**Tracked ground carrier with a powered payload turntable**

**Who needs it and why**
- Our field robotics group tests sensor heads and aerials outdoors. We need a low, remotely driven tracked vehicle that carries them and points them.
- We build, rewire and repair our own vehicles: 20 a year, for us and partner laboratories.

**Payload**
- 100 kg, its centre up to 300 mm above the mounting face and 50 mm off the turning axis.
- Our payload bases are rings, open 150 mm in the middle, held by eight M8 screws on a 280 mm circle.
- Each needs 24 V and a serial link.
- Turn it through at least 300 degrees at 4 rpm or more, and hold it with the power off.

**Driving**
- At least 3.5 km/h on level ground, for two hours on a charge.
- Climb and hold on 15 degrees, and turn on the spot, fully loaded.
- Cross 30 mm bumps; clear 90 mm under the belly.
- 48 V supply; at most 1,600 W of rated motor power in all.

**Size and mass**
- Within 1,700 mm long, 900 mm wide and 650 mm high, for doorways and our van.
- No more than 145 kg without payload.

**Safety and environment**
- Lawn, gravel and wet paving; IP44.
- People walk beside it. They must be able to stop it by hand, and it must stop itself when the radio link fails: within 0.5 m on level ground.
- At dusk it lights its way and warns people.
- With a flat battery it can be towed, or lifted by a hoist.

**Making and service**
- Our maker is a sheet metal and machine shop. It will make no moulds or press tools for this volume.
- Two fitters assemble it with hand tools and a hoist.
- The battery is changed in the field.

**Design reasoning**

**What the ground and the payload ask**

I expect to need more than the 145 kg allowed, so I size everything for 166 kg empty and 266 kg loaded, a weight of 2,610 N. With a rolling drag of 0.08, a 15 degree slope takes 2,610 × (0.259 + 0.077) = 877 N, or 439 N a track. For bumps I take 2 g.

Turning on the spot is harder than climbing. Weighted by their load, the wheels stand 305 mm fore or aft of the middle and the tracks are 630 mm apart. At a friction of 0.7 each track must push 0.7 × 2,610 × 0.305 / 0.63 = 885 N.

**A tub between the tracks**

One choice is a flat box above the tracks. The sprockets' axis lies only 208 mm up, so the drives would still hang below it, and the battery would rise by about 200 mm. I put a tub between the tracks instead. It is 416 mm wide inside, its floor is 110 mm above the ground, and shelves reach out over the tracks. With two 170 mm tracks the vehicle is 800 mm wide.

The tub is 2 mm S235 sheet, laser cut, folded and welded to the side panels and end plates. A frame of 40 × 20 mm tube on four posts carries the deck round the turntable.

**Fitting the drives into half a tub**

An 11-tooth sprocket on a 60 mm pitch moves the track 660 mm a turn, on a pitch radius of 105 mm. The slope then takes 46 N m. A 750 W motor gives 2.4 N m at 3,000 rpm. Through 30:1 at 90 % that is 65 N m at 100 rpm, or 3.96 km/h. A 20:1 reducer would be faster but gives only 43 N m.

Motor and brake are 168 mm long, and half the tub is 208 mm. In line with the sprocket they leave 40 mm for a reducer. So the motor lies lengthwise on a right-angle reducer with a hollow shaft.

The sprocket's middle is 109 mm outside the reducer's face, too far to hang on the reducer's bearings. The shaft runs in two 6205 bearings in its own flanged housing. I estimate 1,540 N of track tension on a 30 mm bump, which puts 3 kN on the sprocket. The shaft bends at 3,000 × 48.5 / 1,534 = 95 MPa. A folded channel ties the two reducers together, so the opposed moments of the two sprockets largely cancel in it.

A spring-applied 2 N m brake on each motor gives 60 N m at the sprocket.

**Keeping the track on the ground**

Wheels fixed to the hull would lift it the full 30 mm at a bump. Eight sprung arms would need eight pivots and springs. Four rocking bogies need four pins and lift the hull 11 or 19 mm, depending on the wheel. The bump tilts a bogie by asin(30/266) = 6.5 degrees of its 12. The arms are 100 and 166 mm long, which puts 62 % of the load on the end wheel, where the rising track pulls upward.

The bogie pins sit in tubes that run from wall to wall. The wheels' leverage stays in these tubes instead of bending the tub.

**An idler that holds under drive and gives on a stone**

In reverse, peak torque pulls the idler back with 1,238 × (1 + cos 53°) = 1,980 N. A soft spring would let the track go slack and jump teeth. The spring is therefore held captive at 86 N/mm × 24 mm = 2,060 N and moves only above that. This is just 4 % over the pull, within a spring's usual tolerance, so each spring's load has to be measured and set with its nut, and again whenever the track's tension is changed. A separate stop nut sets the track's tension. A rib inside the tub wall takes the overhung pull into the battery's shelf and the side shelf.

**A flat turntable with wires through it**

In a full brake stop the payload pushes sideways with 100 × 4.3 = 430 N. With its offset that tilts the bearing by about 197 N m. Two ball bearings 60 mm apart would each carry 3.3 kN and need that depth. A crossed roller ring does it in 22 mm, at 430 + 2 × 197 / 0.124 + 0.44 × 981 = 4,040 N against a static rating of 50.9 kN.

The same stop twists the table with 430 × 0.05 = 21.5 N m. A worm gearmotor of 6.5 N m and 25 rpm, with 5:1 spur gears, gives 30 N m at 5 rpm, and the worm should hold without power. Since 300 degrees is enough, there is no slip ring. The payload's cable hangs in a slack loop and rises through a 30 mm bore, and a rubber-sleeved stop ends the travel at 175 degrees each way.

**Shapes for twenty a year**

Sheet parts are laser cut and folded, the hatches punched and beaded with standard turret tools, frame members sawn, shafts and housings turned. Wheels and sprockets are turned from nylon. Bush seats and pin sockets in welded parts are machined after welding, since welding pulls them out of line. Tracks, reducers, motors, the ring, lamps and switchgear are bought.

**Wiring and stopping**

The 48 V, 30 Ah battery feeds an 80 A fuse, an isolator and a contactor. Main power runs along the left shelf, the lamp lead along the right. A person at the nose is 1.4 m from the stern's two stop buttons, so there is one on each side of the nose too, between hatch and deck edge. All four are in series, and any of them opens the contactor and applies both brakes without software. A watchdog does the same 0.2 s after the radio's run signal ends.

**Assembly and service**

The hull is welded, reamed and painted first. Side plates go on with their tensioners, then the gearmotors are lowered through the turntable's opening. The tracks are looped on with the bogies off and the idlers drawn in; the bogies follow. Electronics, battery, the bench-built turntable and the hatches come last.

The battery lifts out under the front hatch once its plugs and four screws are undone. Four screws out of each sprocket let it run free for towing.

**Check against the brief**

- Payload of 100 kg: to be tested. On a bump I estimate 210 MPa in the tub wall behind the tensioner, against a yield of 235. It may yield locally between the rib's bolts, so a doubler or a thicker wall there has to be worked out before release.
- Payload base: met. The bolt heads inside the ring reach 137 mm across. Screws must stand less than 8 mm out below the disc.
- 24 V and serial link: met, at a socket in the table's centre.
- Turning: met, 350 degrees at 5 rpm, with the last 5 each way at a creep. Holding with the power off isn't shown: it rests on the worm alone, which must be tested on the slope and under shaking. There is no slip clutch if the payload strikes a wall; one that still holds the 21.5 N m of a brake stop must be designed.
- Speed: met, 3.96 km/h.
- Two hours: to be tested. Level driving takes about 209 N × 1.1 m/s / 0.7 + 80 W = 410 W, so 1,440 Wh lasts 3.5 hours.
- 15 degrees: met in torque, 46 of 65 N m; the brakes hold 1,143 N against 675. Grip on wet lawn is to be tested.
- Turn on the spot: not shown, and possible for short spells only. It takes 104 N m with rolling drag, over the rated 65 and under the peak 130. How long the motors stand that heat is to be worked out. At a friction of 0.9 nothing is left, so if trials on the brief's grounds come near it, the drives must be stronger.
- 30 mm bumps: the travel is met; strength is to be tested, as above.
- Belly: met, about 107 mm under the screw heads.
- Motor power at 48 V: met, 2 × 750 + 45 = 1,545 W.
- Size: met, about 1,500 × 800 × 550 mm over tow eyes, stop buttons' pods and aerial.
- Mass: missed. Hull 54, hatches 7.5, tracks 18, running gear 32, drives 22, battery 15.5, turntable 12 and electrics 5 make 166 kg. The specification keeps the 145 kg target. Taking out 21 kg would mean a lighter hull, designed afresh, so I ask the buyer whether 166 kg plus the guards below is acceptable.
- Stopping: to be tested. I expect 1.1 × 0.2 + 1.1² / (2 × 4.3) = 0.36 m, plus the delays of receiver and brakes. These may take 0.12 s together; if their data show more, the watchdog's time or the receiver must change. A stop button is in reach at each corner.
- People beside it: missed at the sprockets and the idlers, where the track can draw fingers in. A raised end wheel comes within 8 mm of the sprocket's drums, so no wall fits between them. A plate outside must stand clear of the axle bolts, and openings too small for a finger hold gravel back. The guard's shape has to be worked out and tried with stones, and it must come off for towing. The idlers' guards must leave them their 40 mm of travel.
- IP44: to be tested, above all at the felt under the disc.
- Lights: two headlamps and two strobes, to be tested at dusk.
- Towing and lifting: met in layout, with two tow points and four eyes; the lift is to be tested, after a sum for the eyes' pull on the 2 mm deck.
- Tooling: met, with no moulds or press tools made for it.
- Assembly with hand tools and a hoist: met. Wheel hubs, bearings, bushes, dowels, clinch nuts and the turntable's cable tube need a press, so this holds only if the shop's order asks for them pressed in before delivery. The bogies' buffers go on at the vehicle, where there is no press, so they slide on to their pins, whose seats are masked from the paint, and are held with adhesive.
- Battery change: met with a low payload, to be tested with a tall one. The open front hatch leans back over the disc and would rest against a tall payload, so it needs a catch that stops it short. The track controllers lie under the turntable, which must come out to reach them.

The model that follows has no guards at sprockets and idlers yet. I hold back its release for them, for the other open points above and for the buyer's answer on mass.

design.py (build123d, millimetres) builds the pieces and their assembly, and ends with product, the parts list, where each made piece names the folder of its shop programs. Its other words: bodies: what moves as one, the first standing still; joins: how the copies of a body hold; joints: a tree, each at 0 in the pose drawn; stops: copies that meet at the end of a range; loops: pins that close a linkage; couples: gears, screws, belts and cables; rolls: how it runs on the floor; springs: their two ends; cables: drawn only; order: each copy with the way it comes from, and how far; show: about six seconds of the product at work; along: threaded on before the wire is fixed; carries: the load of its use; yearly: how many are made in a year; spec: the ratings, loads, sizes and flows of such a product; drives: what moves each axis; tools: tool points with their payload. Part 1 of 4:

FILE: design.py
"""Tracked unmanned carrier with a payload turntable. The nose points to -y, so the vehicle's left is +x."""

import math

from build123d import *


def sin(degrees):
    return math.sin(math.radians(degrees))


def cos(degrees):
    return math.cos(math.radians(degrees))


def tan(degrees):
    return math.tan(math.radians(degrees))


def around(circle, count, start=0):
    """Points of a bolt circle."""
    return [(circle / 2 * cos(start + 360 * k / count), circle / 2 * sin(start + 360 * k / count)) for k in range(count)]


def both(*half):
    """Points on the +x side, then their mirror images in reverse order."""
    return [*half, *[(-p[0], *p[1:]) for p in reversed(half) if p[0]]]


SIDES = (1, -1)  # left, right
UP = (Align.CENTER, Align.CENTER, Align.MIN)
DOWN = (Align.CENTER, Align.CENTER, Align.MAX)
CLEAR = {3: 3.4, 4: 4.5, 5: 5.5, 6: 6.6, 8: 9, 10: 11, 12: 13}  # ISO 273 clearance holes
FLATS = {5: 8, 6: 10, 8: 13, 10: 16, 12: 18, 16: 24, 20: 30}  # ISO 272 hexagons
CLOSE_M10, SINK_D = 10.5, 13.5  # ISO 273 close hole; seat of an ISO 10642 M6 head
LEAD = 0.5  # lead-in chamfer

# Hull. Sizes run to the inside of the skin, so that the plates meet in open corner welds.
SKIN, BODY_T = 2, 1.5  # tub, deck and fascia; sides and rear plate
ROOF_Z, DECK_X, CREASE_Y, REAR_Y = 478, 351, -188, 678
DECK_Z = ROOF_Z + SKIN
GLACIS, NOSE_Y = 12, -655
HULL_X, SHOULDER_Z, WAIST_Z, HEM_X, HEM_Z = 398, 410, 372, 386, 322
ARCH_START, ARCH_Y, ARCH_Z = -587, -562, 356  # the track and its horns pass between skirt and idler
FASCIA_X, SWEEP, LAMP_FRAME = 244, 23, 7
SILL, SILL_LENGTH = 6, 152  # behind each lamp frame
TUB_X, FLOOR_Z = 208, 112
TUB_OUT = TUB_X + SKIN
PLATE_T = 5  # the side plates
PLATE_OUT = TUB_OUT + PLATE_T
FLOOR_FRONT, FLOOR_REAR, STERN_Z = -470, 600, 190
SPONSON_Z, SPONSON_FRONT = 362, -545
NOSE_T, CHIN_Y, CHIN_Z = 3, -583, 202
EAR_X, EAR_ROOT_Z, EAR_TIP_Z = 290, 276, 316
TUBE_W, TUBE_H, TUBE_WALL, TUBE_R = 40, 20, 1.5, 3  # frame tube
BEAM_FRONT, BEAM_LENGTH, POST_Y, POST_FOOT = -182, 590, (-125, 205), 200
BEAM_X, CROSS_BEAM_HALF = TUB_X - TUBE_W / 2, TUB_X - TUBE_W
FRONT_BEAM_Y, REAR_BEAM_Y = BEAM_FRONT + TUBE_W / 2, 240
POST_LENGTH = ROOF_Z - TUBE_H - POST_FOOT
NUT_WINDOW = 14  # in the beams, under the deck's clinch nuts
STRIP_W, STRIP_T, STRIP_LENGTH, STRIP_X, STRIP_FRONT = 50, 3, 490, 282, -146
RIB = 5
DECK_RIB_LENGTH, DECK_RIB_FRONT = 160, 172
NOSE_RIB_LENGTH, NOSE_RIB_X, NOSE_RIB_TOP, NOSE_RIB_LEAN = 100, 150, 10, 4
EYE_T, EYE_BASE, EYE_R, EYE_RISE, EYE_HOLE = 8, 46, 17, 20, 18
EYE_X, FRONT_EYE, REAR_EYE = 343, 38, 272  # the last two from the hinge lines


def glacis_z(y):
    return ROOF_Z + (y - CREASE_Y) * tan(GLACIS)


def wing_y(x):
    return NOSE_Y + (x - FASCIA_X) * tan(SWEEP)


def skirt_x(z):
    return HEM_X + (HULL_X - HEM_X) * (z - HEM_Z) / (WAIST_Z - HEM_Z)


def nose_y(z):
    return NOSE_Y + (CHIN_Y - NOSE_Y) * (HEM_Z - z) / (HEM_Z - CHIN_Z)


CREASE = (DECK_X, CREASE_Y, ROOF_Z)
SHOULDER = (HULL_X, CREASE_Y - (ROOF_Z - SHOULDER_Z) / tan(GLACIS), SHOULDER_Z)
CORNER = (HULL_X, wing_y(HULL_X), glacis_z(wing_y(HULL_X)))
WAIST = (HULL_X, wing_y(HULL_X), WAIST_Z)
HEM = (HEM_X, wing_y(HEM_X), HEM_Z)
BROW = (FASCIA_X, NOSE_Y, glacis_z(NOSE_Y))
NOSE_RAKE = math.degrees(math.atan2(CHIN_Y - NOSE_Y, HEM_Z - CHIN_Z))

# Frames on the outer faces: z points out of the hull.
ON_GLACIS = Pos(0, CREASE_Y, ROOF_Z) * Rot(GLACIS, 0, 0) * Pos(0, -38, SKIN) * Rot(0, 0, 180)  # under the front hinge line, y to the nose
ON_STERN_DECK = Pos(0, 380, DECK_Z)  # under the rear hinge line
ON_FASCIA = Pos(0, NOSE_Y - SKIN, 351) * Rot(90, 0, 0)
ON_NOSE = Pos(0, NOSE_Y, HEM_Z) * Rot(90 + NOSE_RAKE, 0, 0) * Pos(0, 0, NOSE_T) * Rot(0, 0, 180)  # y down the plate
REAR_FACE, REAR_Z = REAR_Y + BODY_T, 398
ON_REAR = Pos(0, REAR_FACE, REAR_Z) * Rot(-90, 0, 0)

# Hatches and hinges, from the hinge lines
HATCH_T, HATCH_GAP, HATCH_EDGE, HATCH_OPEN = 1.5, 12, 10.5, 120  # fingers go into the gap under the front edge
FRONT_HATCH = both((320, HATCH_EDGE), (340, 339), (220, 384))
REAR_HATCH = both((334, HATCH_EDGE), (334, 343), (329, 348))  # blunted corners
BEAD_PITCH, BEAD_TOP, BEAD_H = 127, 3, 2
FRONT_BEADS = [(k * BEAD_PITCH, 73, 305) for k in range(-2, 3)] + [((k + 0.5) * BEAD_PITCH, 193, 342) for k in range(-2, 2)]  # x, from, to
REAR_BEADS = both((BEAD_PITCH, 125, 260), (280, 55, 260))
FRONT_OPENING = both((264, 30), (264, 292), (160, 335))
REAR_OPENING = both((248, 30), (248, 275))
FRONT_SEAL = both((312, 15), (328, 319), (214, 360))
REAR_SEAL = both((330, 15), (330, 296))
SEAL_W, SEAL_T = 12, 14  # hollow D section, 25 N a metre when squeezed to the gap
SEAL_SINK = (SEAL_T - HATCH_GAP) / 2  # seals are drawn unsqueezed, with half their squeeze in each face
MAGNET_D, FRONT_MAGNETS, REAR_MAGNETS = 20, both((296, 285), (213, 330)), both((301, 260), (301, 230))
STIFFENER_T, STIFFENER_START, STIFFENER_END, STIFFENER_X = 3, 35, 265, (247, 231)  # outer faces under the front and rear hatch
STAY_TOP, STAY_FOOT, STAY_HOLE, STAY_EYE = (50, -10), (208, -46), 6.5, 9  # the gas spring's studs
STAY_LENGTH, STAY_STROKE, STAY_RISE = 245, 90, 9
STAY_SHUT = math.dist(STAY_TOP, STAY_FOOT)
FRONT_HINGE_X, REAR_HINGE_X = 262, 208
PAD_W, PAD_L, PAD_T, FOOT_L, FOOT_FRONT = 44, 50, 3, 30, 4
LUG_R, LUG_HOLE, DECK_LUG_T, HATCH_LUG_T, LUG_PLAY = 8.5, 8.5, 6, 4, 0.5
PAD_Z = HATCH_GAP + HATCH_T
PIN_Z, HEEL_REACH = 14, 15
HINGE_HALF = DECK_LUG_T / 2 + LUG_PLAY + HATCH_LUG_T
GRIP_SCREWS, GRIP_X, GRIP_FRONT, GRIP_BACK, GRIP_DROP = both((275, 331)), 290, 321, 346, 16

# Lamps, name plate and tow points
LAMP_X, LAMP_Z, LAMP_BACK_Y = 290, 357, -600
LAMP_D, LAMP_BODY, LAMP_LENGTH, LAMP_BEZEL, LENS_D, LAMP_STEM = 66, 48, 57, 6, 58, 13
BRACKET_T, BRACKET_HALF, BRACKET_SCREWS = 4, 18, [(-580, 367), (-564, 367)]
GLAND_Z, GLAND_HOLE = 377, 12.2
STROBE_X, STROBE_L, STROBE_W, STROBE_T, STROBE_SCREW, STROBE_LEAD = 152, 118, 34, 5, 50, 8
STROBE_SCREWS = both((STROBE_X - STROBE_SCREW, 0), (STROBE_X + STROBE_SCREW, 0))
NAME_L, NAME_W, NAME_T = 126, 46, 1.5
BAR_X, BAR_W, BAR_T, BAR_LENGTH, BAR_SCREW = 57, 10, 6, 54, 17
NAME_SCREWS = both((BAR_X, -BAR_SCREW), (BAR_X, BAR_SCREW))
TOW_X, TOW_DOWN, TOW_W, TOW_L, TOW_T = 183, 50, 56, 96, 5
TOW_BOLTS = both((16, -36), (16, 36))
TOW_EYE_T, TOW_EYE_X, TOW_EAR_T, TOW_EAR_X, TOW_PIN = 12, 12, 6, -21, (-10, 14)

# Tracks: 170 wide, 46 pitches of 60
TRACK_X, TRACK_W, TRACK_PITCH, TRACK_LINKS = 315, 170, 60, 46
CARCASS, TREAD, WINDOW_W, WINDOW_L = 12, 14, 26, 36
HORN_H, HORN_T = 18, 11
IDLER_Y, IDLER_Z, IDLER_D = -505, 232, 150
SPROCKET_TEETH, SPROCKET_T, SPROCKET_TIP = 11, 22, 234
SPROCKET_ROOT = SPROCKET_TEETH * TRACK_PITCH / math.pi - CARCASS
SPROCKET_Y, SPROCKET_Z = 538, 208

# Bogies and wheels
BOGIE_Y, BOGIE_Z, BOGIE_SWING = (-315, 295), 138, 12  # a raised end wheel clears the recoiled idler by 5, and the sprocket's drums by 8
PIVOTS = [(y, BOGIE_Z) for y in BOGIE_Y]
BOGIE_ARMS = (100, -166)  # toward the vehicle's end, and its middle. The short arm loads the end wheel, which the track pulls up.
WHEEL_D, WHEEL_HALF, WAIST_HALF, WAIST_D, RIM_T = 120, 47, 27, 60, 10
WHEEL_Y, WHEEL_Z = sorted(y - s * arm for s, y in zip(SIDES, BOGIE_Y) for arm in BOGIE_ARMS), TREAD + CARCASS + WHEEL_D / 2
WHEEL_HUB_D, WHEEL_HUB_BORE, WHEEL_PRESS = 48, 38, 0.1
WHEEL_BEARING = (20, 27, 42, 12)  # 6004-2RS: bore, between the rings, outside, width
WHEEL_SEAT, AXLE_SEAT, SEAT_FLOOR = 41.98, 20.01, 32  # N7; k6
BEARING_FACE = SEAT_FLOOR + WHEEL_BEARING[3]
AXLE_HALF, AXLE_COLLAR, AXLE_THREAD, AXLE_DRILL = 51, 23, 22, 30
WHEEL_SPACER_D, WHEEL_SPACER_BORE, DUST_GAP = 26, 20.2, 0.5
CHEEK_T, BOSS_D, BOSS_SPIGOT = 4, 36, 34
CHEEK_OUT = AXLE_HALF + CHEEK_T
BOSS_HALF = CHEEK_OUT + 4
PIVOT_BUSH = (25, 28, 21.5, 35, 1.5)  # bore, outside, length, flange, its thickness
PIVOT_D, PIVOT_BORE, PIVOT_START, PIVOT_END, PIVOT_DRILL = 24.93, 18, 195, 382, 170  # 24.96 when plated
CROSS_D, CROSS_WALL, CROSS_HOLE, PIVOT_PLAY, SHIM_T = 33.7, 4.5, 34.1, 0.1, 1
PIVOT_IN = TRACK_X - BOSS_HALF - PIVOT_BUSH[4] - SHIM_T - PIVOT_PLAY
PIVOT_OUT = 2 * TRACK_X - PIVOT_IN
PIVOT_SOCKET, PIVOT_BOLT_X, PIVOT_BOLT_HOLE = 62, 235, 6.1
CLIP_GROOVE, CLIP_SLOT, CLIP_T = 23.9, 1.3, 1.2  # DIN 471, 25
CHEEK_ROOT, CHEEK_TIP, CHEEK_DROP = 26, 14, WHEEL_Z - BOGIE_Z
CHEEK_HOLES = ([(40, 20), (68, 16)], [(42, 22), (74, 20), (104, 18), (132, 14)])  # along each arm, and across
BUFFER_BORE, BUFFER_D, BUFFER_LENGTH, BUFFER_PLAY = 20, 34, 20, 0.05  # slid on and glued at the vehicle
STOP_REACH, STOP_PIN_D, STOP_PIN_BORE = (85, -100), 22, 16
STOP_PIN_LENGTH = TRACK_X - WHEEL_HALF - 2 - PLATE_OUT


def stop_rise(arm, reach):
    """How far a buffer lies above the pivot, to meet the upper edge of a raised arm."""
    facing = BOGIE_SWING + math.degrees(math.atan2(CHEEK_DROP, abs(arm)) + math.acos((CHEEK_ROOT - CHEEK_TIP) / math.hypot(CHEEK_DROP, arm)))
    return (CHEEK_ROOT + BUFFER_D / 2 - abs(reach) * cos(facing)) / sin(facing)


# Side plates, tensioners and track guides
SLIDE_OUT, SLIDE_IN, GUIDE_SLOT = 25, 15, 17  # the stop nut sets the idler anywhere in these 40
FORK_DEPTH, FORK_HALF, FORK_T = 84, 30, 6
FORK_OUT = AXLE_HALF + FORK_T
SLEEVE_D, GUIDE_SLEEVE = 20, TRACK_X - FORK_OUT - TUB_OUT - 11.5
ROD_START = FORK_DEPTH + FORK_T  # this and the next from the idler's axis
ABUT_FRONT, ABUT_REAR, ABUT_T, ABUT_TOP, ABUT_DROP, ABUT_OUT = 112.5, 325, 6, 28, 22, 24
WALL_RIB_Y, WALL_RIB_DEPTH, WALL_RIB_TIP, WALL_RIB_TAPER = IDLER_Y + ABUT_FRONT - ABUT_T / 2, 36, 12, 60  # behind the spring bracket's front wall
RIB_BOLT_PITCH, RIB_BOLT_Z, POST_BOLT = 28, 282, (-159, 256)
FOOT_BOLT_Y, FOOT_BOLT_Z = (-378, -205, 195, 402), FLOOR_Z + 15  # under the bogies' stops, where the floor's fold stiffens the wall
PLATE_BOLTS = sorted([*[(WALL_RIB_Y + s * RIB_BOLT_PITCH / 2, RIB_BOLT_Z) for s in SIDES], POST_BOLT, *[(y, FOOT_BOLT_Z) for y in FOOT_BOLT_Y]])
ROD_D, ROD_TAIL, ROD_THREAD, TAIL_THREAD, ROD_LENGTH, ROD_PLAY = 20, 16, (48, 132), 264, 332, 0.05
FRONT_BUSH, REAR_BUSH = (20, 23, 7, 30, 1.5), (16, 18, 5, 24, 1)
STOP_SLEEVE = (17, 24, 40)  # bore, outside, length
# The recoil spring is held captive at 86 N/mm x 24 = 2060 N, above the 1980 N that peak torque puts on the idler.
# The stop nut, not the spring, gives the track its 250 N at rest.
SPRING_D, SPRING_WIRE, SPRING_COILS, SPRING_FITTED, SPRING_FREE = 41, 7.5, 10, 130, 154
SPRING_SEAT = ABUT_REAR - SPRING_FITTED
STOP_NUT = ABUT_REAR + ABUT_T + STOP_SLEEVE[2]
GUIDE_Y, GUIDE_LENGTH, GUIDE_W, GUIDE_H, GUIDE_BOLT, GUIDE_RAMP = 40, 160, 70, 25, 45, 45
GUIDE_Z = IDLER_Z + IDLER_D / 2 - GUIDE_H / 2 - 0.5

# Track drives, along x from the centre line
RATIO, REDUCER, REDUCER_W, BELL, MOTOR_SIDE, MOTOR_LENGTH, MOTOR_FLANGE = 30, 110, 90, 40, 80, 136, 8
MOTOR_SCREWS, BRAKE_SCREWS = around(90, 4, 45), around(66, 3, 90)
BRAKE_D, BRAKE_LENGTH, BRAKE_DISC, BRAKE_BORE = 76, 32, 5.5, 10
FOAM_T, GASKET_T, LIMITER_D = 2.5, 1.6, {6: 12, 8: 15}  # foam gaskets, squeezed to the steel washers that lie in them
FOAM_SINK = (FOAM_T - GASKET_T) / 2
MOTOR_X = TUB_X - GASKET_T - REDUCER_W / 2
TIE_T, TIE_HALF, TIE_W, TIE_H, TIE_SCREWS = 3, 203, 100, 30, both((30, -35), (30, 35))
TIE_HOLES = [(s * MOTOR_X + x, y) for s in SIDES for x, y in TIE_SCREWS]
CRADLE_X, CRADLE_FRONT, CRADLE_PLAY = (MOTOR_X - 30, MOTOR_X + 12), 385, 0.3
DRIVE_BEARING = (25, 33.6, 52, 15)  # 6205
BEARING_X, SPACER_D, SPACER_BORE = (212, 259), 51.8, 46
SHAFT_D, SHAFT_SEAT, SHAFT_COLLAR = 24.98, 25.01, 30  # slip fit; k6; seal land
SHAFT_START, COLLAR_START, HUB_START, SHAFT_END, HUB_END = 150, 274, 288, 330, 331.5
KEY_W, KEY_H, KEY_LENGTH, KEY_FLOOR, KEY_ROOF, KEY_X = 8, 7, 36, 8.5, 15.8, (176, 309)  # DIN 6885
HOUSING_START, HOUSING_END, HOUSING_PILOT, HOUSING_D, HOUSING_FLANGE, HOUSING_FLANGE_T = 201, 285, 62, 64, 100, 10
HOUSING_SCREWS = around(82, 4, 45)
BORE_GROOVE, BORE_SLOT, BORE_CLIP_T = 55, 2.15, 2  # DIN 472, 52
LIP_SEAL_D, LIP_SEAL_W = 47, 7
HUB_D, HUB_FLANGE, HUB_FLANGE_T, END_PLATE_D, END_PLATE_T = 42, 88, 10, 54, 4
SPROCKET_WEB, SPROCKET_PLAY, DRIVE_PIN_D = 16, 0.2, 10
DRUM_HALF, HORN_GROOVE, SPROCKET_HOLLOW, TOOTH_FOOT, TOOTH_TOP, TOOTH_FILLET = 42, 156, 140, 32, 12, 6.5
SPROCKET_SCREWS = around(72, 4, 45)

# Turntable
SURROUND = both((60, -171), (69, -180), (142, -180), (200, -97), (200, 143), (186, 166), (97, 166), (65, 261))
SURROUND_SCREWS = both((0, -160), (131, -165), (184, -89), (184, 23), (180, 142), (53, 245))
SURROUND_T, SURROUND_Z = 6, DECK_Z + GASKET_T
SURROUND_TOP = SURROUND_Z + SURROUND_T
WELL = both((115, -140), (160, -90), (160, 140), (75, 140), (50, 200))  # opening in the deck
FELT_T, DISC_GAP, FELT_IN, FELT_OUT = 10, 8, 144, 162  # inside all the disc's open holes
DISC_D, DISC_T, DISC_Z = 304, 10, SURROUND_TOP + DISC_GAP
DISC_TOP = DISC_Z + DISC_T
DISC_BOLTS, LOCATING_HOLES, LOCATING_D, PAYLOAD_HOLES = around(118, 3, 30), around(208, 3, 90), 18, around(280, 8, 10)
CENTRE_D, CENTRE_T, CENTRE_BOSS, CENTRE_H, CENTRE_PILOT, CENTRE_DEPTH = 96, 6, 60, 11, 50, 16
CENTRE_SCREWS = around(79, 6)
CABLE_TUBE_D, CABLE_BORE, COLLAR_D, COLLAR_T, CABLE_TUBE_LENGTH, TUBE_PRESS = 40, 30, 54, 4, 120, 0.08
DRAIN_W, DRAIN_DEPTH = 5, 3  # across the collar, level with the socket's bung
# Under the surround
RING_BORE, RING_PITCH, RING_D, RING_H = 80, 124, 165, 22  # crossed roller ring
INNER_HOLES, OUTER_HOLES, CAP_BORE, CAP_SINK = around(97, 10), around(148, 10), 9.5, 5.4
SEAT_D, SEAT_BORE, SEAT_T, SEAT_LIP, SEAT_SCREWS = 190, 138, 10, 4, around(177, 6, 30)
SEAT_SPIGOT, SEAT_SPIGOT_H, SPIGOT_PLAY = 142, 5, 0.03
RING_TOP = SURROUND_Z - SEAT_T
RING_Z = RING_TOP - RING_H
SPINDLE_D, RING_LAND, SPINDLE_PILOT, SPINDLE_SINK = 136, 114, 8, 8
SPINDLE_H = DISC_Z - RING_TOP
MODULE, WHEEL_TEETH, PINION_TEETH, BACKLASH = 2, 100, 20, 0.1
GEAR_W, GEAR_BOSS, GEAR_PILOT, GEAR_BORE = 12, 2, 4, 70
GEAR_HOLES, GEAR_HOLE_D = around(150, 10), 25
GEAR_Z = RING_Z - GEAR_BOSS - GEAR_W
PINION_Y = MODULE * (WHEEL_TEETH + PINION_TEETH) / 2
PINION_W, PINION_HUB, PINION_H, PINION_BORE, PINION_SET = 14, 26, 26, 12, 20
PINION_KEY, PINION_KEY_TOP, PINION_KEY_ROOF = 4, 7.5, 7.8  # DIN 6885
PILLARS, PILLAR_LENGTH, MOTOR_PLATE_T = both((90, -90), (112, 58)), 60, 6
PILLAR_D, PILLAR_SPIGOT, PILLAR_SPIGOT_H, PILLAR_THREAD, PILLAR_DRILL = 16, 10, 2, 15, 19
MOTOR_PLATE_TOP = SURROUND_Z - PILLAR_LENGTH
MOTOR_PLATE_Z = MOTOR_PLATE_TOP - MOTOR_PLATE_T
WORM_SCREWS, WORM_PILOT = both((26, -20), (26, 20)), 24  # the spigots and pilots together hold the gears' centres within 0.14
ENCODER_D, ENCODER_W, ENCODER_HUB, ENCODER_H, ENCODER_SET, AIR_GAP = 81.49, 10, 56, 18, 14, 0.2
READER_FACE, READER_DEPTH, READER_LENGTH, READER_SINK = ENCODER_D / 2 + AIR_GAP, 25, 35, 3.2
READER_SCREWS = [(-58, -14), (-58, 14)]
DOG_R, DOG_D, DOWEL_SEAT, END_SLEEVE_D, END_SLEEVE_LENGTH, SLEW = 88, 6, 5.97, 9, 6, 175
LIMITS = both((DOG_R * sin(8), -DOG_R * cos(8)))  # they see the dog from 170 degrees on, and the rest is run at a creep

# Electrics
BATTERY_W, BATTERY_L, BATTERY_H, BATTERY_Y = 300, 260, 140, -395  # straight under the front hatch
TRAY_T, TRAY_Z, TRAY_LIP, BATTERY_PAD_T = 1.5, 162, 30, 3
STRAP_W, STRAP_X, STRAP_Y, STRAP_BOLT_X = 25, 184, 102, 170
STRAP_PAD_X, STRAP_PAD_L, STRAP_PAD_T, STRAP_GAP = 128, 30, 4.5, 3
BATTERY_Z = TRAY_Z + BATTERY_PAD_T
TRAY_BOLTS = both((STRAP_BOLT_X, BATTERY_Y - STRAP_Y), (STRAP_BOLT_X, BATTERY_Y + STRAP_Y))
PANEL_T, STANDOFF, EAR_T, CLINCH_HOLE = 3, 20, 3, {4: 5.4, 6: 8.7}
POWER_PANEL, POWER_FEET = both((155, -88), (155, 137)), both((142, -75), (142, 124))  # straight under the turntable's well
CONTROL_PANEL, CONTROL_FEET = both((240, 445), (240, 600)), both((227, 458), (227, 587))
POWER_Z, CONTROL_Z = FLOOR_Z + STANDOFF + PANEL_T, SPONSON_Z + STANDOFF + PANEL_T
TERMINAL_H = 6
BRANCH_FUSE = ((16, 40, 18), [(0, -28), (0, 28)], {"front": (0, -12), "rear": (0, 12)})
UNITS = {  # case, fixing ears, terminals, places
    "controller": ((90, 150, 42), [(0, -82), (0, 82)], {"plus": (0, -62), "minus": (0, -42), "signal": (0, 10), "hall": (0, 36), "motor": (0, 60)}, [(s * 108, 25, POWER_Z) for s in SIDES]),
    "bars": ((90, 44, 22), both((53, 0)), {"plus": (0, -12), "plus 1": (32, -12), "plus -1": (-32, -12), "minus": (16, 12), "minus 1": (32, 12), "minus -1": (-32, 12), "return": (0, 12), "slew return": (-16, 12)}, [(0, -57, POWER_Z)]),
    "converter": ((74, 60, 30), both((45, 0)), {"plus": (22, 15), "minus": (0, -15), "out": (0, 15)}, [(0, 25, POWER_Z)]),
    "driver": ((80, 50, 24), both((48, 0)), {"plus": (-28, -12), "minus": (-12, -12), "signal": (-14, 12), "motor": (30, 0)}, [(0, 102, POWER_Z)]),
    "fuse": ((30, 70, 24), [(0, -43), (0, 43)], {"in": (0, -22), "out": (0, 22)}, [(231, -340, SPONSON_Z)]),
    "contactor": ((54, 60, 46), [(0, -38), (0, 38)], {"in": (8, 18), "tap": (-18, -8), "out": (0, -18), "branch": (18, -18), "coil": (-18, 18)}, [(105, 520, CONTROL_Z)]),
    "logic fuse": (*BRANCH_FUSE, [(45, 500, CONTROL_Z)]),
    "slew fuse": (*BRANCH_FUSE, [(190, 500, CONTROL_Z)]),
    "charge fuse": (*BRANCH_FUSE, [(231, -470, SPONSON_Z)]),
    "receiver": ((26, 46, 14), [(0, -31), (0, 31)], {"bus": (0, -12), "aerial": (0, 14)}, [(-203, 522, CONTROL_Z)]),
    "junction": ((36, 70, 16), [(0, -43), (0, 43)], {"in": (0, 26), "lamp -1": (-9, 8), "lamp 1": (9, 8), "strobe 1": (9, -8), "strobe -1": (9, -24)}, [(-231, -340, SPONSON_Z)]),
}
BOARD_L, BOARD_W, BOARD_T, BOARD_POST = 190, 100, 1.6, 10
BOARD_AT = (-85, 522, CONTROL_Z + BOARD_POST)
BOARD_HOLES = both((0, -24), (89, -44), (89, 44), (0, 44))
FRONT_PLUGS = ["lamps", "right brake", "encoder", "right track", "right limit", "left limit", "payload", "slew", "supply", "left track", "left brake"]
BOARD_PLUGS = {**{name: (15 * (k - 5), -42) for k, name in enumerate(FRONT_PLUGS)}, "receiver": (-72, 42), "stop": (50, 42), "contactor": (72, 42)}
STOP_PLUG_PITCH = 3.96  # JST VH, three ways, with the stop loop on the outer two
POD_X, POD_W, POD_WALL, POD_R, POD_LENGTH, POD_BUTTON, PANEL_HOLE = 310, 60, 2, 4, 132, 95, 22.3  # each holds a stop button clear of the hatch
NOSE_BUTTON = (358, 182)  # from the front hinge line, between the hatch and the deck's edge
REAR_HOLES = {"left pod": (POD_X, 40), "right pod": (-POD_X, 40), "isolator": (150, PANEL_HOLE), "charge": (225, 20.2), "aerial": (-368, 8.2)}  # x, diameter
AERIAL_OUT, AERIAL_H = 26, 150  # its upper part stands above deck and hatches
STOP_TRAVEL, RUBBER_T, RUBBER_FITTED = 5, 1.5, 1.2


def ears(*units):
    """Where the units' screws stand."""
    return [(x + u, y + v, z) for name in units for x, y, z in UNITS[name][3] for u, v in UNITS[name][1]]


POWER_EARS, CONTROL_EARS, SPONSON_EARS = ears("controller", "bars", "converter", "driver"), ears("contactor", "receiver", "logic fuse", "slew fuse"), ears("junction", "fuse", "charge fuse")


# Sketches and features that several pieces share


def outline(points, radius=0, on=Plane.XY):
    """A polygon with rounded corners."""
    turning = sum(a[0] * b[1] - a[1] * b[0] for a, b in sides(list(points)))
    with BuildSketch(on) as sketch:
        Polygon(*(points if turning > 0 else points[::-1]), align=None)
        if radius:
            fillet(sketch.vertices(), radius)
    return sketch.sketch


def circles(points, d, on=Plane.XY):
    with BuildSketch(on) as sketch:
        with Locations(*[p[:2] for p in points]):
            Circle(d / 2)
    return sketch.sketch


def sides(loop):
    return list(zip(loop, loop[1:] + loop[:1]))


def tangents(wheels):
    """For circles (u, v, radius) in anticlockwise order: the angle at which a taut band leaves each."""
    return [math.degrees(math.atan2(b[1] - a[1], b[0] - a[0]) - math.acos((a[2] - b[2]) / math.dist(a[:2], b[:2]))) for a, b in sides(wheels)]


def wrapped(wheels, on=Plane.XY):
    """The face inside a taut band round circles; a radius of 0 is a corner."""
    leaves = tangents(wheels)
    rim = lambda wheel, angle: (wheel[0] + wheel[2] * cos(angle), wheel[1] + wheel[2] * sin(angle))
    with BuildSketch(on) as sketch:
        with BuildLine():
            for k, (wheel, following) in enumerate(sides(wheels)):
                if wheel[2]:
                    CenterArc(wheel[:2], wheel[2], leaves[k - 1], (leaves[k] - leaves[k - 1]) % 360)
                Line(rim(wheel, leaves[k]), rim(following, leaves[k]))
        make_face()
    return sketch.sketch


def half_section(*corners):
    """Half the section of a turned piece, from corners (diameter, z) or (diameter, z, chamfer)."""
    spots, points = [Vector(c[0] / 2, c[1]) for c in corners], []
    for k, (spot, corner) in enumerate(zip(spots, corners)):
        neighbours = (spots[k - 1], spots[(k + 1) % len(spots)])
        points += [spot + (n - spot).normalized() * corner[2] for n in neighbours] if len(corner) > 2 else [spot]
    return outline([(p.X, p.Y) for p in points], on=Plane.XZ)


def end_thread(z, way, d=10, core=8.5, tapped=AXLE_THREAD, drilled=AXLE_DRILL):
    """Half the section of the blind tapped hole in a shaft's end at z."""
    return half_section((0, z), (d, z), (d, z + way * tapped), (core, z + way * tapped), (core, z + way * drilled), (0, z + way * (drilled + core / 2 / tan(70))))


def folded(t, out, *panels):
    """Sheet t thick through flat panels (corners in space), bent at an inside radius of t along the edges that they share.
    The metal lies on the side "out" of the first panel."""
    loops = [[Vector(p) for p in panel] for panel in panels]
    normal = lambda loop: sum((a.cross(b) for a, b in sides(loop)), Vector()).normalized()

    def cut_back(loop, spot, way):
        kept = []
        for a, b in sides(loop):
            over_a, over_b = (a - spot).dot(way), (b - spot).dot(way)
            kept += [a] * (over_a < 0) + ([a + (b - a) * (over_a / (over_a - over_b))] if over_a * over_b < 0 else [])
        return kept

    if normal(loops[0]).dot(Vector(out)) < 0:
        loops[0].reverse()
    flats, bends = [list(loops[0])], []
    for k, loop in enumerate(loops[1:], 1):
        j, a, b = next((j, a, b) for j in range(k) for a, b in sides(loops[j]) if a in loop and b in loop)
        if (a, b) in sides(loop):
            loop.reverse()
        along, before, after = (b - a).normalized(), normal(loops[j]), normal(loop)
        angle = math.degrees(math.atan2(before.cross(after).dot(along), before.dot(after)))
        radius = t if angle > 0 else -2 * t
        setback = radius * tan(angle / 2)
        flats.append(loop)
        spans = []
        for i, way in ((j, along.cross(before)), (k, after.cross(along))):
            flats[i] = cut_back(flats[i], a - way * setback, way)
            spans.append([(p - a).dot(along) for p in flats[i] if abs((p - a).dot(way) + setback) < 1e-6])
        root = a - along.cross(before) * setback
        p, q = root + along * max(map(min, spans)), root + along * min(map(max, spans))
        edge = Face(Wire.make_polygon([p, q, q + before * t, p + before * t]))
        bends.append(Solid.revolve(edge, abs(angle), Axis(root - before * radius, along * angle)))
    with BuildPart() as sheet:
        add(bends)
        for flat in flats:
            extrude(Face(Wire.make_polygon(flat)), t, normal(flat))
    return sheet.part


def gear_outline(teeth):
    """Involute spur teeth, 20 degrees, one on +x."""
    pitch = MODULE * teeth / 2
    base, root, tip = pitch * cos(20), pitch - 1.25 * MODULE, pitch + MODULE
    involute = lambda r: math.degrees(math.tan(math.acos(base / r)) - math.acos(base / r))
    half = lambda r: 90 / teeth - math.degrees(BACKLASH / 2 / pitch) + involute(pitch) - involute(max(r, base))
    spot = lambda r, angle: (r * cos(angle), r * sin(angle))
    radii = [max(base, root) + (tip - max(base, root)) * f for f in (0, 0.4, 1)]
    with BuildSketch() as sketch:
        with BuildLine():
            for middle in (360 * k / teeth for k in range(teeth)):
                for s in SIDES:
                    ThreePointArc(*[spot(r, middle + s * half(r)) for r in radii])
                    if root < base:
                        Line(spot(root, middle + s * half(root)), spot(base, middle + s * half(base)))
                Line(spot(tip, middle - half(tip)), spot(tip, middle + half(tip)))
                Line(spot(root, middle + half(root)), spot(root, middle + 360 / teeth - half(root)))
        make_face()
    return sketch.sketch


def hexagon(flats, z=0):
    with BuildSketch(Plane.XY.offset(z)) as sketch:
        RegularPolygon(flats / 2, 6, major_radius=False)
    return sketch.sketch


THROUGH = dict(amount=15, both=True, mode=Mode.SUBTRACT)  # a cut through one plate
ACROSS = dict(amount=PLATE_OUT, both=True, mode=Mode.SUBTRACT)  # a cut through both tub walls


# Hull


def make_tub():
    wall = [(FLOOR_FRONT, FLOOR_Z), (FLOOR_REAR, FLOOR_Z), (REAR_Y, STERN_Z), (REAR_Y, SPONSON_Z), (SPONSON_FRONT, SPONSON_Z), (NOSE_Y, SPONSON_Z), (NOSE_Y, HEM_Z), (CHIN_Y, CHIN_Z)]
    rim = skirt_x(SPONSON_Z - SKIN)
    sponson = [(TUB_X, REAR_Y), (TUB_X, SPONSON_FRONT), (rim, SPONSON_FRONT), (rim, REAR_Y)]
    with BuildPart() as tub:
        add(folded(SKIN, (0, 0, -1), both((TUB_X, FLOOR_FRONT, FLOOR_Z), (TUB_X, FLOOR_REAR, FLOOR_Z)),
                   *[[(s * TUB_X, y, z) for y, z in wall] for s in SIDES], *[[(s * x, y, SPONSON_Z) for x, y in sponson] for s in SIDES]))
        extrude(running_gear_holes(), **ACROSS)
        extrude(circles([(GUIDE_Y + s * GUIDE_BOLT, GUIDE_Z) for s in SIDES], CLEAR[8], Plane.YZ), **ACROSS)
        extrude(circles(POWER_FEET, CLEAR[6], Plane.XY.offset(FLOOR_Z)), **THROUGH)
        extrude(circles(CONTROL_FEET, CLEAR[6], Plane.XY.offset(SPONSON_Z)), **THROUGH)
        extrude(circles(SPONSON_EARS, CLINCH_HOLE[4], Plane.XY.offset(SPONSON_Z)), **THROUGH)
    return tub.part


def running_gear_holes():
    """The holes that a tub wall and its side plate share."""
    with BuildSketch(Plane.YZ) as holes:
        with Locations(*PLATE_BOLTS):
            Circle(CLEAR[10] / 2)
        with Locations(*PIVOTS):
            Circle(CROSS_HOLE / 2)
        with Locations((SPROCKET_Y, SPROCKET_Z)):
            Circle(HOUSING_PILOT / 2 + 0.2)
            with Locations(*HOUSING_SCREWS):
                Circle(CLEAR[8] / 2)
    return holes.sketch


def make_deck():
    with BuildPart() as deck:
        add(folded(SKIN, (0, 0, 1), both((DECK_X, REAR_Y, ROOF_Z), CREASE), both(CREASE, SHOULDER, CORNER, BROW)))
        extrude(outline(FRONT_OPENING, 15, Plane(ON_GLACIS)), **THROUGH)
        extrude(outline(REAR_OPENING, 15, Plane(ON_STERN_DECK)), **THROUGH)
        extrude(outline(WELL, 15, Plane.XY.offset(DECK_Z)), **THROUGH)
        extrude(circles(both(NOSE_BUTTON), PANEL_HOLE, Plane(ON_GLACIS)), **THROUGH)
        extrude(circles(SURROUND_SCREWS, CLINCH_HOLE[6], Plane.XY.offset(DECK_Z)), **THROUGH)
    return deck.part


def make_left_side():
    stern = lambda corner: (corner[0], REAR_Y, corner[2])
    arch = (skirt_x(ARCH_Z), ARCH_Y, ARCH_Z)
    skirt = [stern(WAIST), WAIST, HEM, (HEM_X, ARCH_START, HEM_Z), arch, stern(arch)]
    with BuildPart() as side:
        add(folded(BODY_T, (1, 0, 0), [stern(SHOULDER), SHOULDER, CORNER, WAIST, stern(WAIST)], [stern(CREASE), CREASE, SHOULDER, stern(SHOULDER)], skirt))
    return side.part


def make_right_side():
    with BuildPart() as side:
        mirror(make_left_side(), Plane.YZ)
    return side.part


def make_fascia():
    """The lamp panel, with a swept frame round each headlamp recess."""
    sill = HEM_Z + LAMP_FRAME
    post = HULL_X - LAMP_FRAME
    frame = [(FASCIA_X, HEM_Z), (HEM_X, HEM_Z), (HULL_X, WAIST_Z), (HULL_X, CORNER[2]), (post, glacis_z(wing_y(post))), (post, WAIST_Z), (skirt_x(sill) - LAMP_FRAME, sill), (FASCIA_X, sill)]
    with BuildPart() as fascia:
        add(folded(SKIN, (0, -1, 0), both((FASCIA_X, NOSE_Y, HEM_Z), (FASCIA_X, NOSE_Y, sill), BROW), *[[(s * x, wing_y(x), z) for x, z in frame] for s in SIDES]))
        extrude(circles(STROBE_SCREWS + NAME_SCREWS, CLINCH_HOLE[4], Plane(ON_FASCIA)), **THROUGH)
        extrude(circles(both((STROBE_X, 0)), STROBE_LEAD + 0.5, Plane(ON_FASCIA)), **THROUGH)
    return fascia.part


def make_nose_plate():
    chin = (TUB_OUT, CHIN_Y, CHIN_Z)
    upper = [(x, nose_y(z), z) for x, z in ((TUB_OUT, EAR_ROOT_Z), (EAR_X, EAR_TIP_Z), (EAR_X, HEM_Z))]
    with BuildPart() as nose:
        add(folded(NOSE_T, (0, -1, 0), both(chin, *upper), both(chin, (TUB_OUT, FLOOR_FRONT, FLOOR_Z))))
        extrude(circles(both(*[(TOW_X + x, TOW_DOWN + y) for x, y in TOW_BOLTS]), CLEAR[8], Plane(ON_NOSE)), **THROUGH)
    return nose.part


def make_rear_plate():
    under = SPONSON_Z - SKIN
    section = [(TUB_OUT, STERN_Z), (TUB_OUT, under), (skirt_x(under) + 1, under), (HULL_X + 1, WAIST_Z), (HULL_X + 1, SHOULDER_Z), (DECK_X, ROOF_Z + 1)]
    with BuildPart() as rear:
        add(folded(BODY_T, (0, 1, 0), both(*[(x, REAR_Y, z) for x, z in section]), both((TUB_OUT, REAR_Y, STERN_Z), (TUB_OUT, FLOOR_REAR, FLOOR_Z))))
        for x, d in REAR_HOLES.values():
            extrude(circles([(x, 0)], d, Plane(ON_REAR)), **THROUGH)
    return rear.part


def pod_section(inset=0, z=0):
    with BuildSketch(Plane.XY.offset(z)) as section:
        RectangleRounded(POD_W - 2 * inset, POD_W - 2 * inset, max(POD_R - inset, 0.5))
    return section.sketch


def make_stop_pod():
    with BuildPart() as pod:
        extrude(pod_section(), POD_LENGTH)
        extrude(pod_section(POD_WALL), POD_LENGTH, mode=Mode.SUBTRACT)
        extrude(circles([(0, POD_BUTTON)], PANEL_HOLE, Plane.XZ), POD_W, mode=Mode.SUBTRACT)
    return pod.part


def make_left_lamp_wall():
    foot, head = SPONSON_Z - 2 * SKIN, glacis_z(SPONSON_FRONT - SKIN)
    across = [(TUB_X, foot), (skirt_x(foot), foot), (HULL_X, WAIST_Z), (HULL_X, head), (TUB_X, head)]
    along = [(SPONSON_FRONT, foot), (SPONSON_FRONT, head), (NOSE_Y, BROW[2]), (NOSE_Y, foot)]
    with BuildPart() as wall:
        add(folded(SKIN, (0, -1, 0), [(x, SPONSON_FRONT, z) for x, z in across], [(TUB_X, y, z) for y, z in along]))
        extrude(circles([(LAMP_X, GLAND_Z)], GLAND_HOLE, Plane.XZ.offset(-SPONSON_FRONT)), **THROUGH)
        extrude(circles(BRACKET_SCREWS, CLEAR[5], Plane.YZ.offset(TUB_X)), **THROUGH)
    return wall.part


def make_right_lamp_wall():
    with BuildPart() as wall:
        mirror(make_left_lamp_wall(), Plane.YZ)
    return wall.part


def frame_section():
    with BuildSketch() as section:
        RectangleRounded(TUBE_W, TUBE_H, TUBE_R)
        RectangleRounded(TUBE_W - 2 * TUBE_WALL, TUBE_H - 2 * TUBE_WALL, TUBE_R - TUBE_WALL, mode=Mode.SUBTRACT)
    return section.sketch


def nut_windows(side):
    """Across and along a beam: where the deck's clinch nuts stand."""
    return [(side * (BEAM_X - x), y - BEAM_FRONT) for x, y in SURROUND_SCREWS if x > TUB_X - TUBE_W]


def make_left_beam():
    with BuildPart() as beam:
        extrude(frame_section(), BEAM_LENGTH)
        extrude(circles(nut_windows(1), NUT_WINDOW, Plane.XZ), -TUBE_H, mode=Mode.SUBTRACT)
    return beam.part


def make_right_beam():
    with BuildPart() as beam:
        mirror(make_left_beam(), Plane.YZ)
    return beam.part


def cross_windows(middle):
    """Across and along a cross beam: where the deck's clinch nuts stand."""
    return [(y - middle, x) for x, y in SURROUND_SCREWS if abs(y - middle) < TUBE_W / 2]


def cross_beam(middle):
    with BuildPart() as beam:
        extrude(frame_section(), CROSS_BEAM_HALF, both=True)
        extrude(circles(cross_windows(middle), NUT_WINDOW, Plane.XZ), -TUBE_H, mode=Mode.SUBTRACT)
    return beam.part


def make_front_cross_beam():
    return cross_beam(FRONT_BEAM_Y)


def make_rear_cross_beam():
    return cross_beam(REAR_BEAM_Y)


def make_post():
    with BuildPart() as post:
        extrude(frame_section(), POST_LENGTH)
    return post.part


def make_wall_rib():
    """It leads the moment of the overhung idler from the tub's wall into the battery's shelf and the sponson."""
    tip, belly = TUB_X - WALL_RIB_TIP, TUB_X - WALL_RIB_DEPTH
    edge = [(TUB_X, TRAY_Z), (TUB_X, SPONSON_Z), (tip, SPONSON_Z), (belly, SPONSON_Z - WALL_RIB_TAPER), (belly, TRAY_Z + WALL_RIB_TAPER), (tip, TRAY_Z)]
    with BuildPart() as rib:
        extrude(outline(edge, on=Plane.XZ), SKIN / 2, both=True)
    return rib.part


def make_deck_strip():
    with BuildPart() as strip:
        Box(STRIP_W, STRIP_T, STRIP_LENGTH, align=UP)
    return strip.part


def make_deck_rib():
    with BuildPart() as rib:
        Box(RIB, RIB, DECK_RIB_LENGTH, align=UP)
    return rib.part


def make_nose_rib():
    with BuildPart() as rib:
        Box(RIB, RIB, NOSE_RIB_LENGTH, align=UP)
    return rib.part


def make_lamp_sill():
    with BuildPart() as sill:
        Box(SILL, SILL, SILL_LENGTH)
    return sill.part


def make_hinge_gusset():  # under a front hinge and across the crease
    toe, heel, depth = CREASE_Y - 62, CREASE_Y + 110, 28
    with BuildPart() as gusset:
        extrude(outline([(heel, ROOF_Z), CREASE[1:], (toe, glacis_z(toe)), (toe, ROOF_Z - depth), (CREASE_Y, ROOF_Z - depth), (heel, ROOF_Z - 6)], on=Plane.YZ), STIFFENER_T / 2, both=True)
    return gusset.part


def make_lifting_eye():
    with BuildPart() as eye:
        extrude(wrapped([(-EYE_BASE / 2, 0, 0), (EYE_BASE / 2, 0, 0), (0, EYE_RISE, EYE_R)], Plane.YZ), EYE_T / 2, both=True)
        extrude(circles([(0, EYE_RISE)], EYE_HOLE, Plane.YZ), **THROUGH)
    return eye.part


# Hatches


def bead(x, start, end, z):
    """The outside of a bead with 45 degree flanks that rises from height z."""
    with BuildPart() as form:
        with BuildSketch(Plane.XY.offset(z)):
            with Locations((x, (start + end) / 2)):
                SlotOverall(end - start + 2 * BEAD_H, BEAD_TOP + 2 * BEAD_H, rotation=90)
        extrude(amount=BEAD_H, taper=45)
    return form.part


def make_front_hatch():
    with BuildPart() as hatch:
        extrude(outline(FRONT_HATCH), HATCH_T)
        add([bead(*b, HATCH_T) for b in FRONT_BEADS])
        add([bead(*b, 0) for b in FRONT_BEADS], mode=Mode.SUBTRACT)
    return hatch.part

def make_rear_hatch():
    with BuildPart() as hatch:
        extrude(outline(REAR_HATCH), HATCH_T)
        add([bead(*b, HATCH_T) for b in REAR_BEADS])
        add([bead(*b, 0) for b in REAR_BEADS], mode=Mode.SUBTRACT)
        extrude(circles(GRIP_SCREWS, CLEAR[6]), **THROUGH)
    return hatch.part


def make_grip_rail():  # under the rear hatch's overhang
    with BuildPart() as rail:
        add(folded(HATCH_T, (0, 0, -1), both((GRIP_X, GRIP_FRONT, 0), (GRIP_X, GRIP_BACK, 0)), both((GRIP_X, GRIP_BACK, 0), (GRIP_X, GRIP_BACK, -GRIP_DROP))))
        extrude(circles(GRIP_SCREWS, CLEAR[6]), **THROUGH)
    return rail.part


def make_hatch_stiffener():
    with BuildPart() as rib:
        extrude(wrapped([(STIFFENER_START, HATCH_GAP, 0), (*STAY_TOP, STAY_EYE), (STIFFENER_END, HATCH_GAP - 6, 0), (STIFFENER_END, HATCH_GAP, 0)], Plane.YZ), STIFFENER_T / 2, both=True)
        extrude(circles([STAY_TOP], STAY_HOLE, Plane.YZ), **THROUGH)
    return rib.part


def make_stay_lug():
    with BuildPart() as lug:
        extrude(wrapped([(STAY_FOOT[0] - 45, -SKIN, 0), (*STAY_FOOT, STAY_EYE), (STAY_FOOT[0] + 45, -SKIN, 0)], Plane.YZ), STIFFENER_T / 2, both=True)
        extrude(circles([STAY_FOOT], STAY_HOLE, Plane.YZ), **THROUGH)
    return lug.part


def make_hinge_foot():
    with BuildPart() as foot:
        extrude(outline(both((PAD_W / 2, FOOT_FRONT - FOOT_L), (PAD_W / 2, FOOT_FRONT)), 3), PAD_T)
    return foot.part


def make_hinge_pad():
    with BuildPart() as pad:
        extrude(outline(both((PAD_W / 2, HATCH_EDGE), (PAD_W / 2, HATCH_EDGE + PAD_L)), 3), PAD_T)
    return pad.part


def make_deck_lug():
    """The open hatch leans with its pad on the lug's heel."""
    over = PAD_Z + PAD_T - PIN_Z
    heel = (HEEL_REACH * cos(HATCH_OPEN) - over * sin(HATCH_OPEN), PIN_Z + HEEL_REACH * sin(HATCH_OPEN) + over * cos(HATCH_OPEN))
    with BuildPart() as lug:
        with BuildSketch(Plane.YZ):
            with BuildLine():
                head = CenterArc((0, PIN_Z), LUG_R, -70, 70 + HATCH_OPEN + math.degrees(math.asin(over / LUG_R)))
                Polyline(head @ 1, heel, (-16, heel[1] - 2), (-23, PAD_T), ((head @ 0).X, PAD_T), head @ 0)
            make_face()
        extrude(amount=DECK_LUG_T / 2, both=True)
        extrude(circles([(0, PIN_Z)], LUG_HOLE, Plane.YZ), **THROUGH)
    return lug.part


def make_hatch_lug():
    sole, toe = PAD_Z + PAD_T, HATCH_EDGE + PAD_L - 4
    with BuildPart() as lug:
        with BuildSketch(Plane.YZ):
            add(outline([(0, sole), (toe, sole), (toe, sole + 5), (HATCH_EDGE, sole + LUG_R), (0, PIN_Z + LUG_R)]))
            with Locations((0, PIN_Z)):
                Circle(LUG_R)
        extrude(amount=HATCH_LUG_T / 2, both=True)
        extrude(circles([(0, PIN_Z)], LUG_HOLE, Plane.YZ), **THROUGH)
    return lug.part


# Fittings on the nose


def make_left_lamp_bracket():
    strip = lambda a, b: [(*a, LAMP_Z - BRACKET_HALF), (*b, LAMP_Z - BRACKET_HALF), (*b, LAMP_Z + BRACKET_HALF), (*a, LAMP_Z + BRACKET_HALF)]
    knee = (TUB_OUT, LAMP_BACK_Y)
    with BuildPart() as bracket:
        add(folded(BRACKET_T, (0, 1, 0), strip(knee, (LAMP_X + BRACKET_HALF, LAMP_BACK_Y)), strip(knee, (TUB_OUT, SPONSON_FRONT - 10))))
        extrude(circles([(LAMP_X, LAMP_Z)], CLEAR[12], Plane.XZ.offset(-LAMP_BACK_Y)), **THROUGH)
        extrude(circles(BRACKET_SCREWS, CLEAR[5], Plane.YZ.offset(TUB_OUT)), **THROUGH)
    return bracket.part


def make_right_lamp_bracket():
    with BuildPart() as bracket:
        mirror(make_left_lamp_bracket(), Plane.YZ)
    return bracket.part


def make_name_plate():
    with BuildPart() as plate:
        with BuildSketch():
            RectangleRounded(NAME_L, NAME_W, 2)
        extrude(amount=NAME_T)
        extrude(circles(NAME_SCREWS, CLEAR[4]), **THROUGH)
    return plate.part


def make_name_plate_bar():
    with BuildPart() as bar:
        Box(BAR_W, BAR_LENGTH, BAR_T, align=UP)
        with Locations((0, -BAR_SCREW), (0, BAR_SCREW)):
            Hole(CLEAR[4] / 2)
    return bar.part


def make_tow_plate():
    with BuildPart() as plate:
        with BuildSketch():
            RectangleRounded(TOW_W, TOW_L, 6)
        extrude(amount=TOW_T)
        extrude(circles(TOW_BOLTS, CLEAR[8]), **THROUGH)
    return plate.part


def make_tow_eye():
    with BuildPart() as eye:
        extrude(wrapped([(-24, 0, 0), (22, 0, 0), (7, 34, 19), (*TOW_PIN, 12)], Plane.YZ), TOW_EYE_T / 2, both=True)
        extrude(circles([(7, 34)], 16, Plane.YZ), **THROUGH)
        extrude(circles([TOW_PIN], LUG_HOLE, Plane.YZ), **THROUGH)
    return eye.part


def make_tow_ear():
    with BuildPart() as ear:
        extrude(wrapped([(TOW_PIN[0] - 14, 0, 0), (TOW_PIN[0] + 18, 0, 0), (*TOW_PIN, 11)], Plane.YZ), TOW_EAR_T / 2, both=True)
        extrude(circles([TOW_PIN], LUG_HOLE, Plane.YZ), **THROUGH)
    return ear.part


# Running gear


def make_side_plate():
    """A foot under each stop pin reaches the floor's fold. One ear is bolted astride the wall rib, and one leans on the rear post."""
    lower = [(-555, 210), (-440, 210), (-424, 190), (-424, 132), (-400, 112), (-362, 112), (-362, 140), (-380, 185), (-380, 248), (-194, 248), (-194, 202), (-233, 177), (-233, 150), (-221, 112),
             (-189, 112), (-170, 148), (165, 148), (179, 112), (211, 112), (225, 148), (250, 148), (275, 112), (415, 112), (440, 138), (556, 150), (592, 180)]
    upper = [(592, 240), (564, 262), (504, 262), (349, 166), (228, 166), (218, 220), (182, 220), (165, 166), (-142, 166), (-142, 276), (-190, 276), (-205, 268), (-367, 268), (-367, 297),
             (-424, 297), (-424, 268), (-455, 268), (-555, 254)]
    window = [(410, 172), (410, 182), (476, 222), (476, 166), (450, 166), (445, 172)]
    with BuildPart() as plate:
        extrude(outline(lower + upper, 8, Plane.YZ), PLATE_T / 2, both=True)
        extrude(outline(window, 5, Plane.YZ), **THROUGH)
        extrude(running_gear_holes(), **THROUGH)
        with BuildSketch(Plane.YZ):  # the slot that keeps the idler upright
            with Locations((IDLER_Y + (SLIDE_IN + 2 - SLIDE_OUT) / 2, IDLER_Z)):
                SlotOverall(SLIDE_IN + 2 + SLIDE_OUT + FLATS[10], GUIDE_SLOT)
        extrude(**THROUGH)
    return plate.part


def make_cross_axle():
    """A tube through the tub, with a reamed socket for a bogie pin in each end."""
    with BuildPart() as axle:
        Cylinder(CROSS_D / 2, 2 * PIVOT_IN)
        Hole(CROSS_D / 2 - CROSS_WALL)
        for s in SIDES:
            extrude(circles([(0, 0)], PIVOT_BUSH[0], Plane.XY.offset(s * PIVOT_IN)), -s * PIVOT_SOCKET, mode=Mode.SUBTRACT)
        extrude(circles([(0, s * PIVOT_BOLT_X) for s in SIDES], PIVOT_BOLT_HOLE, Plane.YZ), **ACROSS)
    return axle.part


def make_bogie_pin():
    """Hard chromed, closed at its outer end, and changed by taking out one bolt. Pin and cross axle bear 9 kN, 14 times a bogie's load."""
    floor = PIVOT_START + PIVOT_DRILL
    with BuildPart() as pin:
        revolve(half_section((PIVOT_BORE, PIVOT_START), (PIVOT_D, PIVOT_START, 1), (PIVOT_D, PIVOT_OUT), (CLIP_GROOVE, PIVOT_OUT), (CLIP_GROOVE, PIVOT_OUT + CLIP_SLOT), (PIVOT_D, PIVOT_OUT + CLIP_SLOT),
                             (PIVOT_D, PIVOT_END, 1), (0, PIVOT_END), (0, floor + PIVOT_BORE / 2 / tan(70)), (PIVOT_BORE, floor)), Axis.Z)
        extrude(circles([(0, PIVOT_BOLT_X)], PIVOT_BOLT_HOLE, Plane.YZ), **THROUGH)
    return pin.part


def two_ended(end):
    """The corners of a turned piece whose ends are alike."""
    return [*end, *[(d, -z, *rest) for d, z, *rest in reversed(end)]]


def make_bogie_cheek():
    """A rocker, whose arms meet the buffers."""
    with BuildPart() as cheek:
        with BuildSketch():
            for arm in BOGIE_ARMS:
                add(wrapped([(0, 0, CHEEK_ROOT), (arm, CHEEK_DROP, CHEEK_TIP)]))
        extrude(amount=CHEEK_T / 2, both=True)
        Hole(BOSS_SPIGOT / 2 + 0.15)
        for arm, holes in zip(BOGIE_ARMS, CHEEK_HOLES):
            for reach, d in [*holes, (abs(arm), CLOSE_M10)]:
                with Locations(Vector(arm, CHEEK_DROP) * reach / abs(arm)):
                    Hole(d / 2)
    return cheek.part


def make_bogie_boss():
    with BuildPart() as boss:
        revolve(half_section(*two_ended([(BOSS_D, AXLE_HALF), (BOSS_SPIGOT, AXLE_HALF), (BOSS_SPIGOT, BOSS_HALF, LEAD), (PIVOT_BUSH[1], BOSS_HALF, LEAD)])), Axis.Z)
        extrude(circles([(0, 0)], 6, Plane.YZ), BOSS_D, mode=Mode.SUBTRACT)  # for the grease nipple
    return boss.part


def make_bogie_stop_pin():
    seat, shoulder = BUFFER_BORE - BUFFER_PLAY, STOP_PIN_LENGTH - BUFFER_LENGTH
    with BuildPart() as pin:
        revolve(half_section((STOP_PIN_BORE, 0), (STOP_PIN_D, 0), (STOP_PIN_D, shoulder), (seat, shoulder), (seat, STOP_PIN_LENGTH, LEAD), (STOP_PIN_BORE, STOP_PIN_LENGTH)), Axis.Z)
    return pin.part


def sleeve(bore, outside, length):
    with BuildPart() as tube:
        Cylinder(outside / 2, length, align=UP)
        Hole(bore / 2)
    return tube.part


def make_wheel_spacer():
    """A dust cap, which stands between bearing and cheek and makes a labyrinth with the hub."""
    plug, brim = WHEEL_BEARING[2] - 2 * DUST_GAP, WHEEL_HALF + DUST_GAP
    with BuildPart() as cap:
        revolve(half_section((WHEEL_SPACER_BORE, BEARING_FACE), (WHEEL_SPACER_D, BEARING_FACE), (WHEEL_SPACER_D, BEARING_FACE + DUST_GAP), (plug, BEARING_FACE + DUST_GAP), (plug, brim),
                             (WHEEL_HUB_D, brim), (WHEEL_HUB_D, AXLE_HALF), (WHEEL_SPACER_BORE, AXLE_HALF)), Axis.Z)
    return cap.part


def make_wheel_hub():
    """Knurled outside and pressed into the nylon, with a bearing seat in each end."""
    with BuildPart() as hub:
        revolve(half_section(*two_ended([(WHEEL_HUB_D, WHEEL_HALF, 1), (WHEEL_SEAT, WHEEL_HALF, LEAD), (WHEEL_SEAT, SEAT_FLOOR), (WHEEL_HUB_BORE, SEAT_FLOOR)])), Axis.Z)
    return hub.part


def twin_wheel(d):
    """Two dished rims that straddle the track's horns and run on its rubber."""
    web, dish = WAIST_HALF + RIM_T, d - 2 * RIM_T
    end = [(WAIST_D, WAIST_HALF), (d, WAIST_HALF), (d, WHEEL_HALF, 1), (dish, WHEEL_HALF), (dish, web, 2), (WHEEL_HUB_D - WHEEL_PRESS, web, 1)]
    with BuildPart() as wheel:
        revolve(half_section(*two_ended(end)), Axis.Z)
    return wheel.part


def make_road_wheel():
    return twin_wheel(WHEEL_D)


def make_idler():
    return twin_wheel(IDLER_D)


def make_wheel_axle():
    with BuildPart() as axle:
        revolve(half_section(*two_ended([(AXLE_COLLAR, SEAT_FLOOR), (AXLE_SEAT, SEAT_FLOOR), (AXLE_SEAT, AXLE_HALF, LEAD), (0, AXLE_HALF)])), Axis.Z)
        for s in SIDES:
            revolve(end_thread(s * AXLE_HALF, -s, drilled=AXLE_HALF), Axis.Z, mode=Mode.SUBTRACT)
    return axle.part


def make_idler_fork():
    leg = [(FORK_DEPTH, -FORK_HALF), (FORK_DEPTH, FORK_HALF), (60, FORK_HALF), (-8, 15), (-16, 7), (-16, -7), (-8, -15), (60, -FORK_HALF)]
    with BuildPart() as fork:
        add(folded(FORK_T, (0, 1, 0), both((AXLE_HALF, FORK_DEPTH, -FORK_HALF), (AXLE_HALF, FORK_DEPTH, FORK_HALF)), *[[(s * AXLE_HALF, y, z) for y, z in leg] for s in SIDES]))
        extrude(circles([(0, 0)], CLOSE_M10, Plane.YZ), **ACROSS)
        extrude(circles([(48, 0)], 28, Plane.YZ), **ACROSS)
        extrude(circles([(0, 0)], CLOSE_M10, Plane.XZ.offset(-FORK_DEPTH)), **THROUGH)
    return fork.part


def make_tension_rod():
    """A journal, the M20 thread of the spring's nut, a second journal, and the M16 thread of the stop nut."""
    journal, tail, (start, end) = ROD_D - ROD_PLAY, ROD_TAIL - ROD_PLAY, ROD_THREAD
    with BuildPart() as rod:
        revolve(half_section((0, 0), (journal, 0, LEAD), (journal, start), (ROD_D, start), (ROD_D, end - 2), (tail, end), (tail, TAIL_THREAD), (ROD_TAIL, TAIL_THREAD), (ROD_TAIL, ROD_LENGTH, 1), (0, ROD_LENGTH)), Axis.Z)
        revolve(end_thread(0, 1), Axis.Z, mode=Mode.SUBTRACT)
    return rod.part
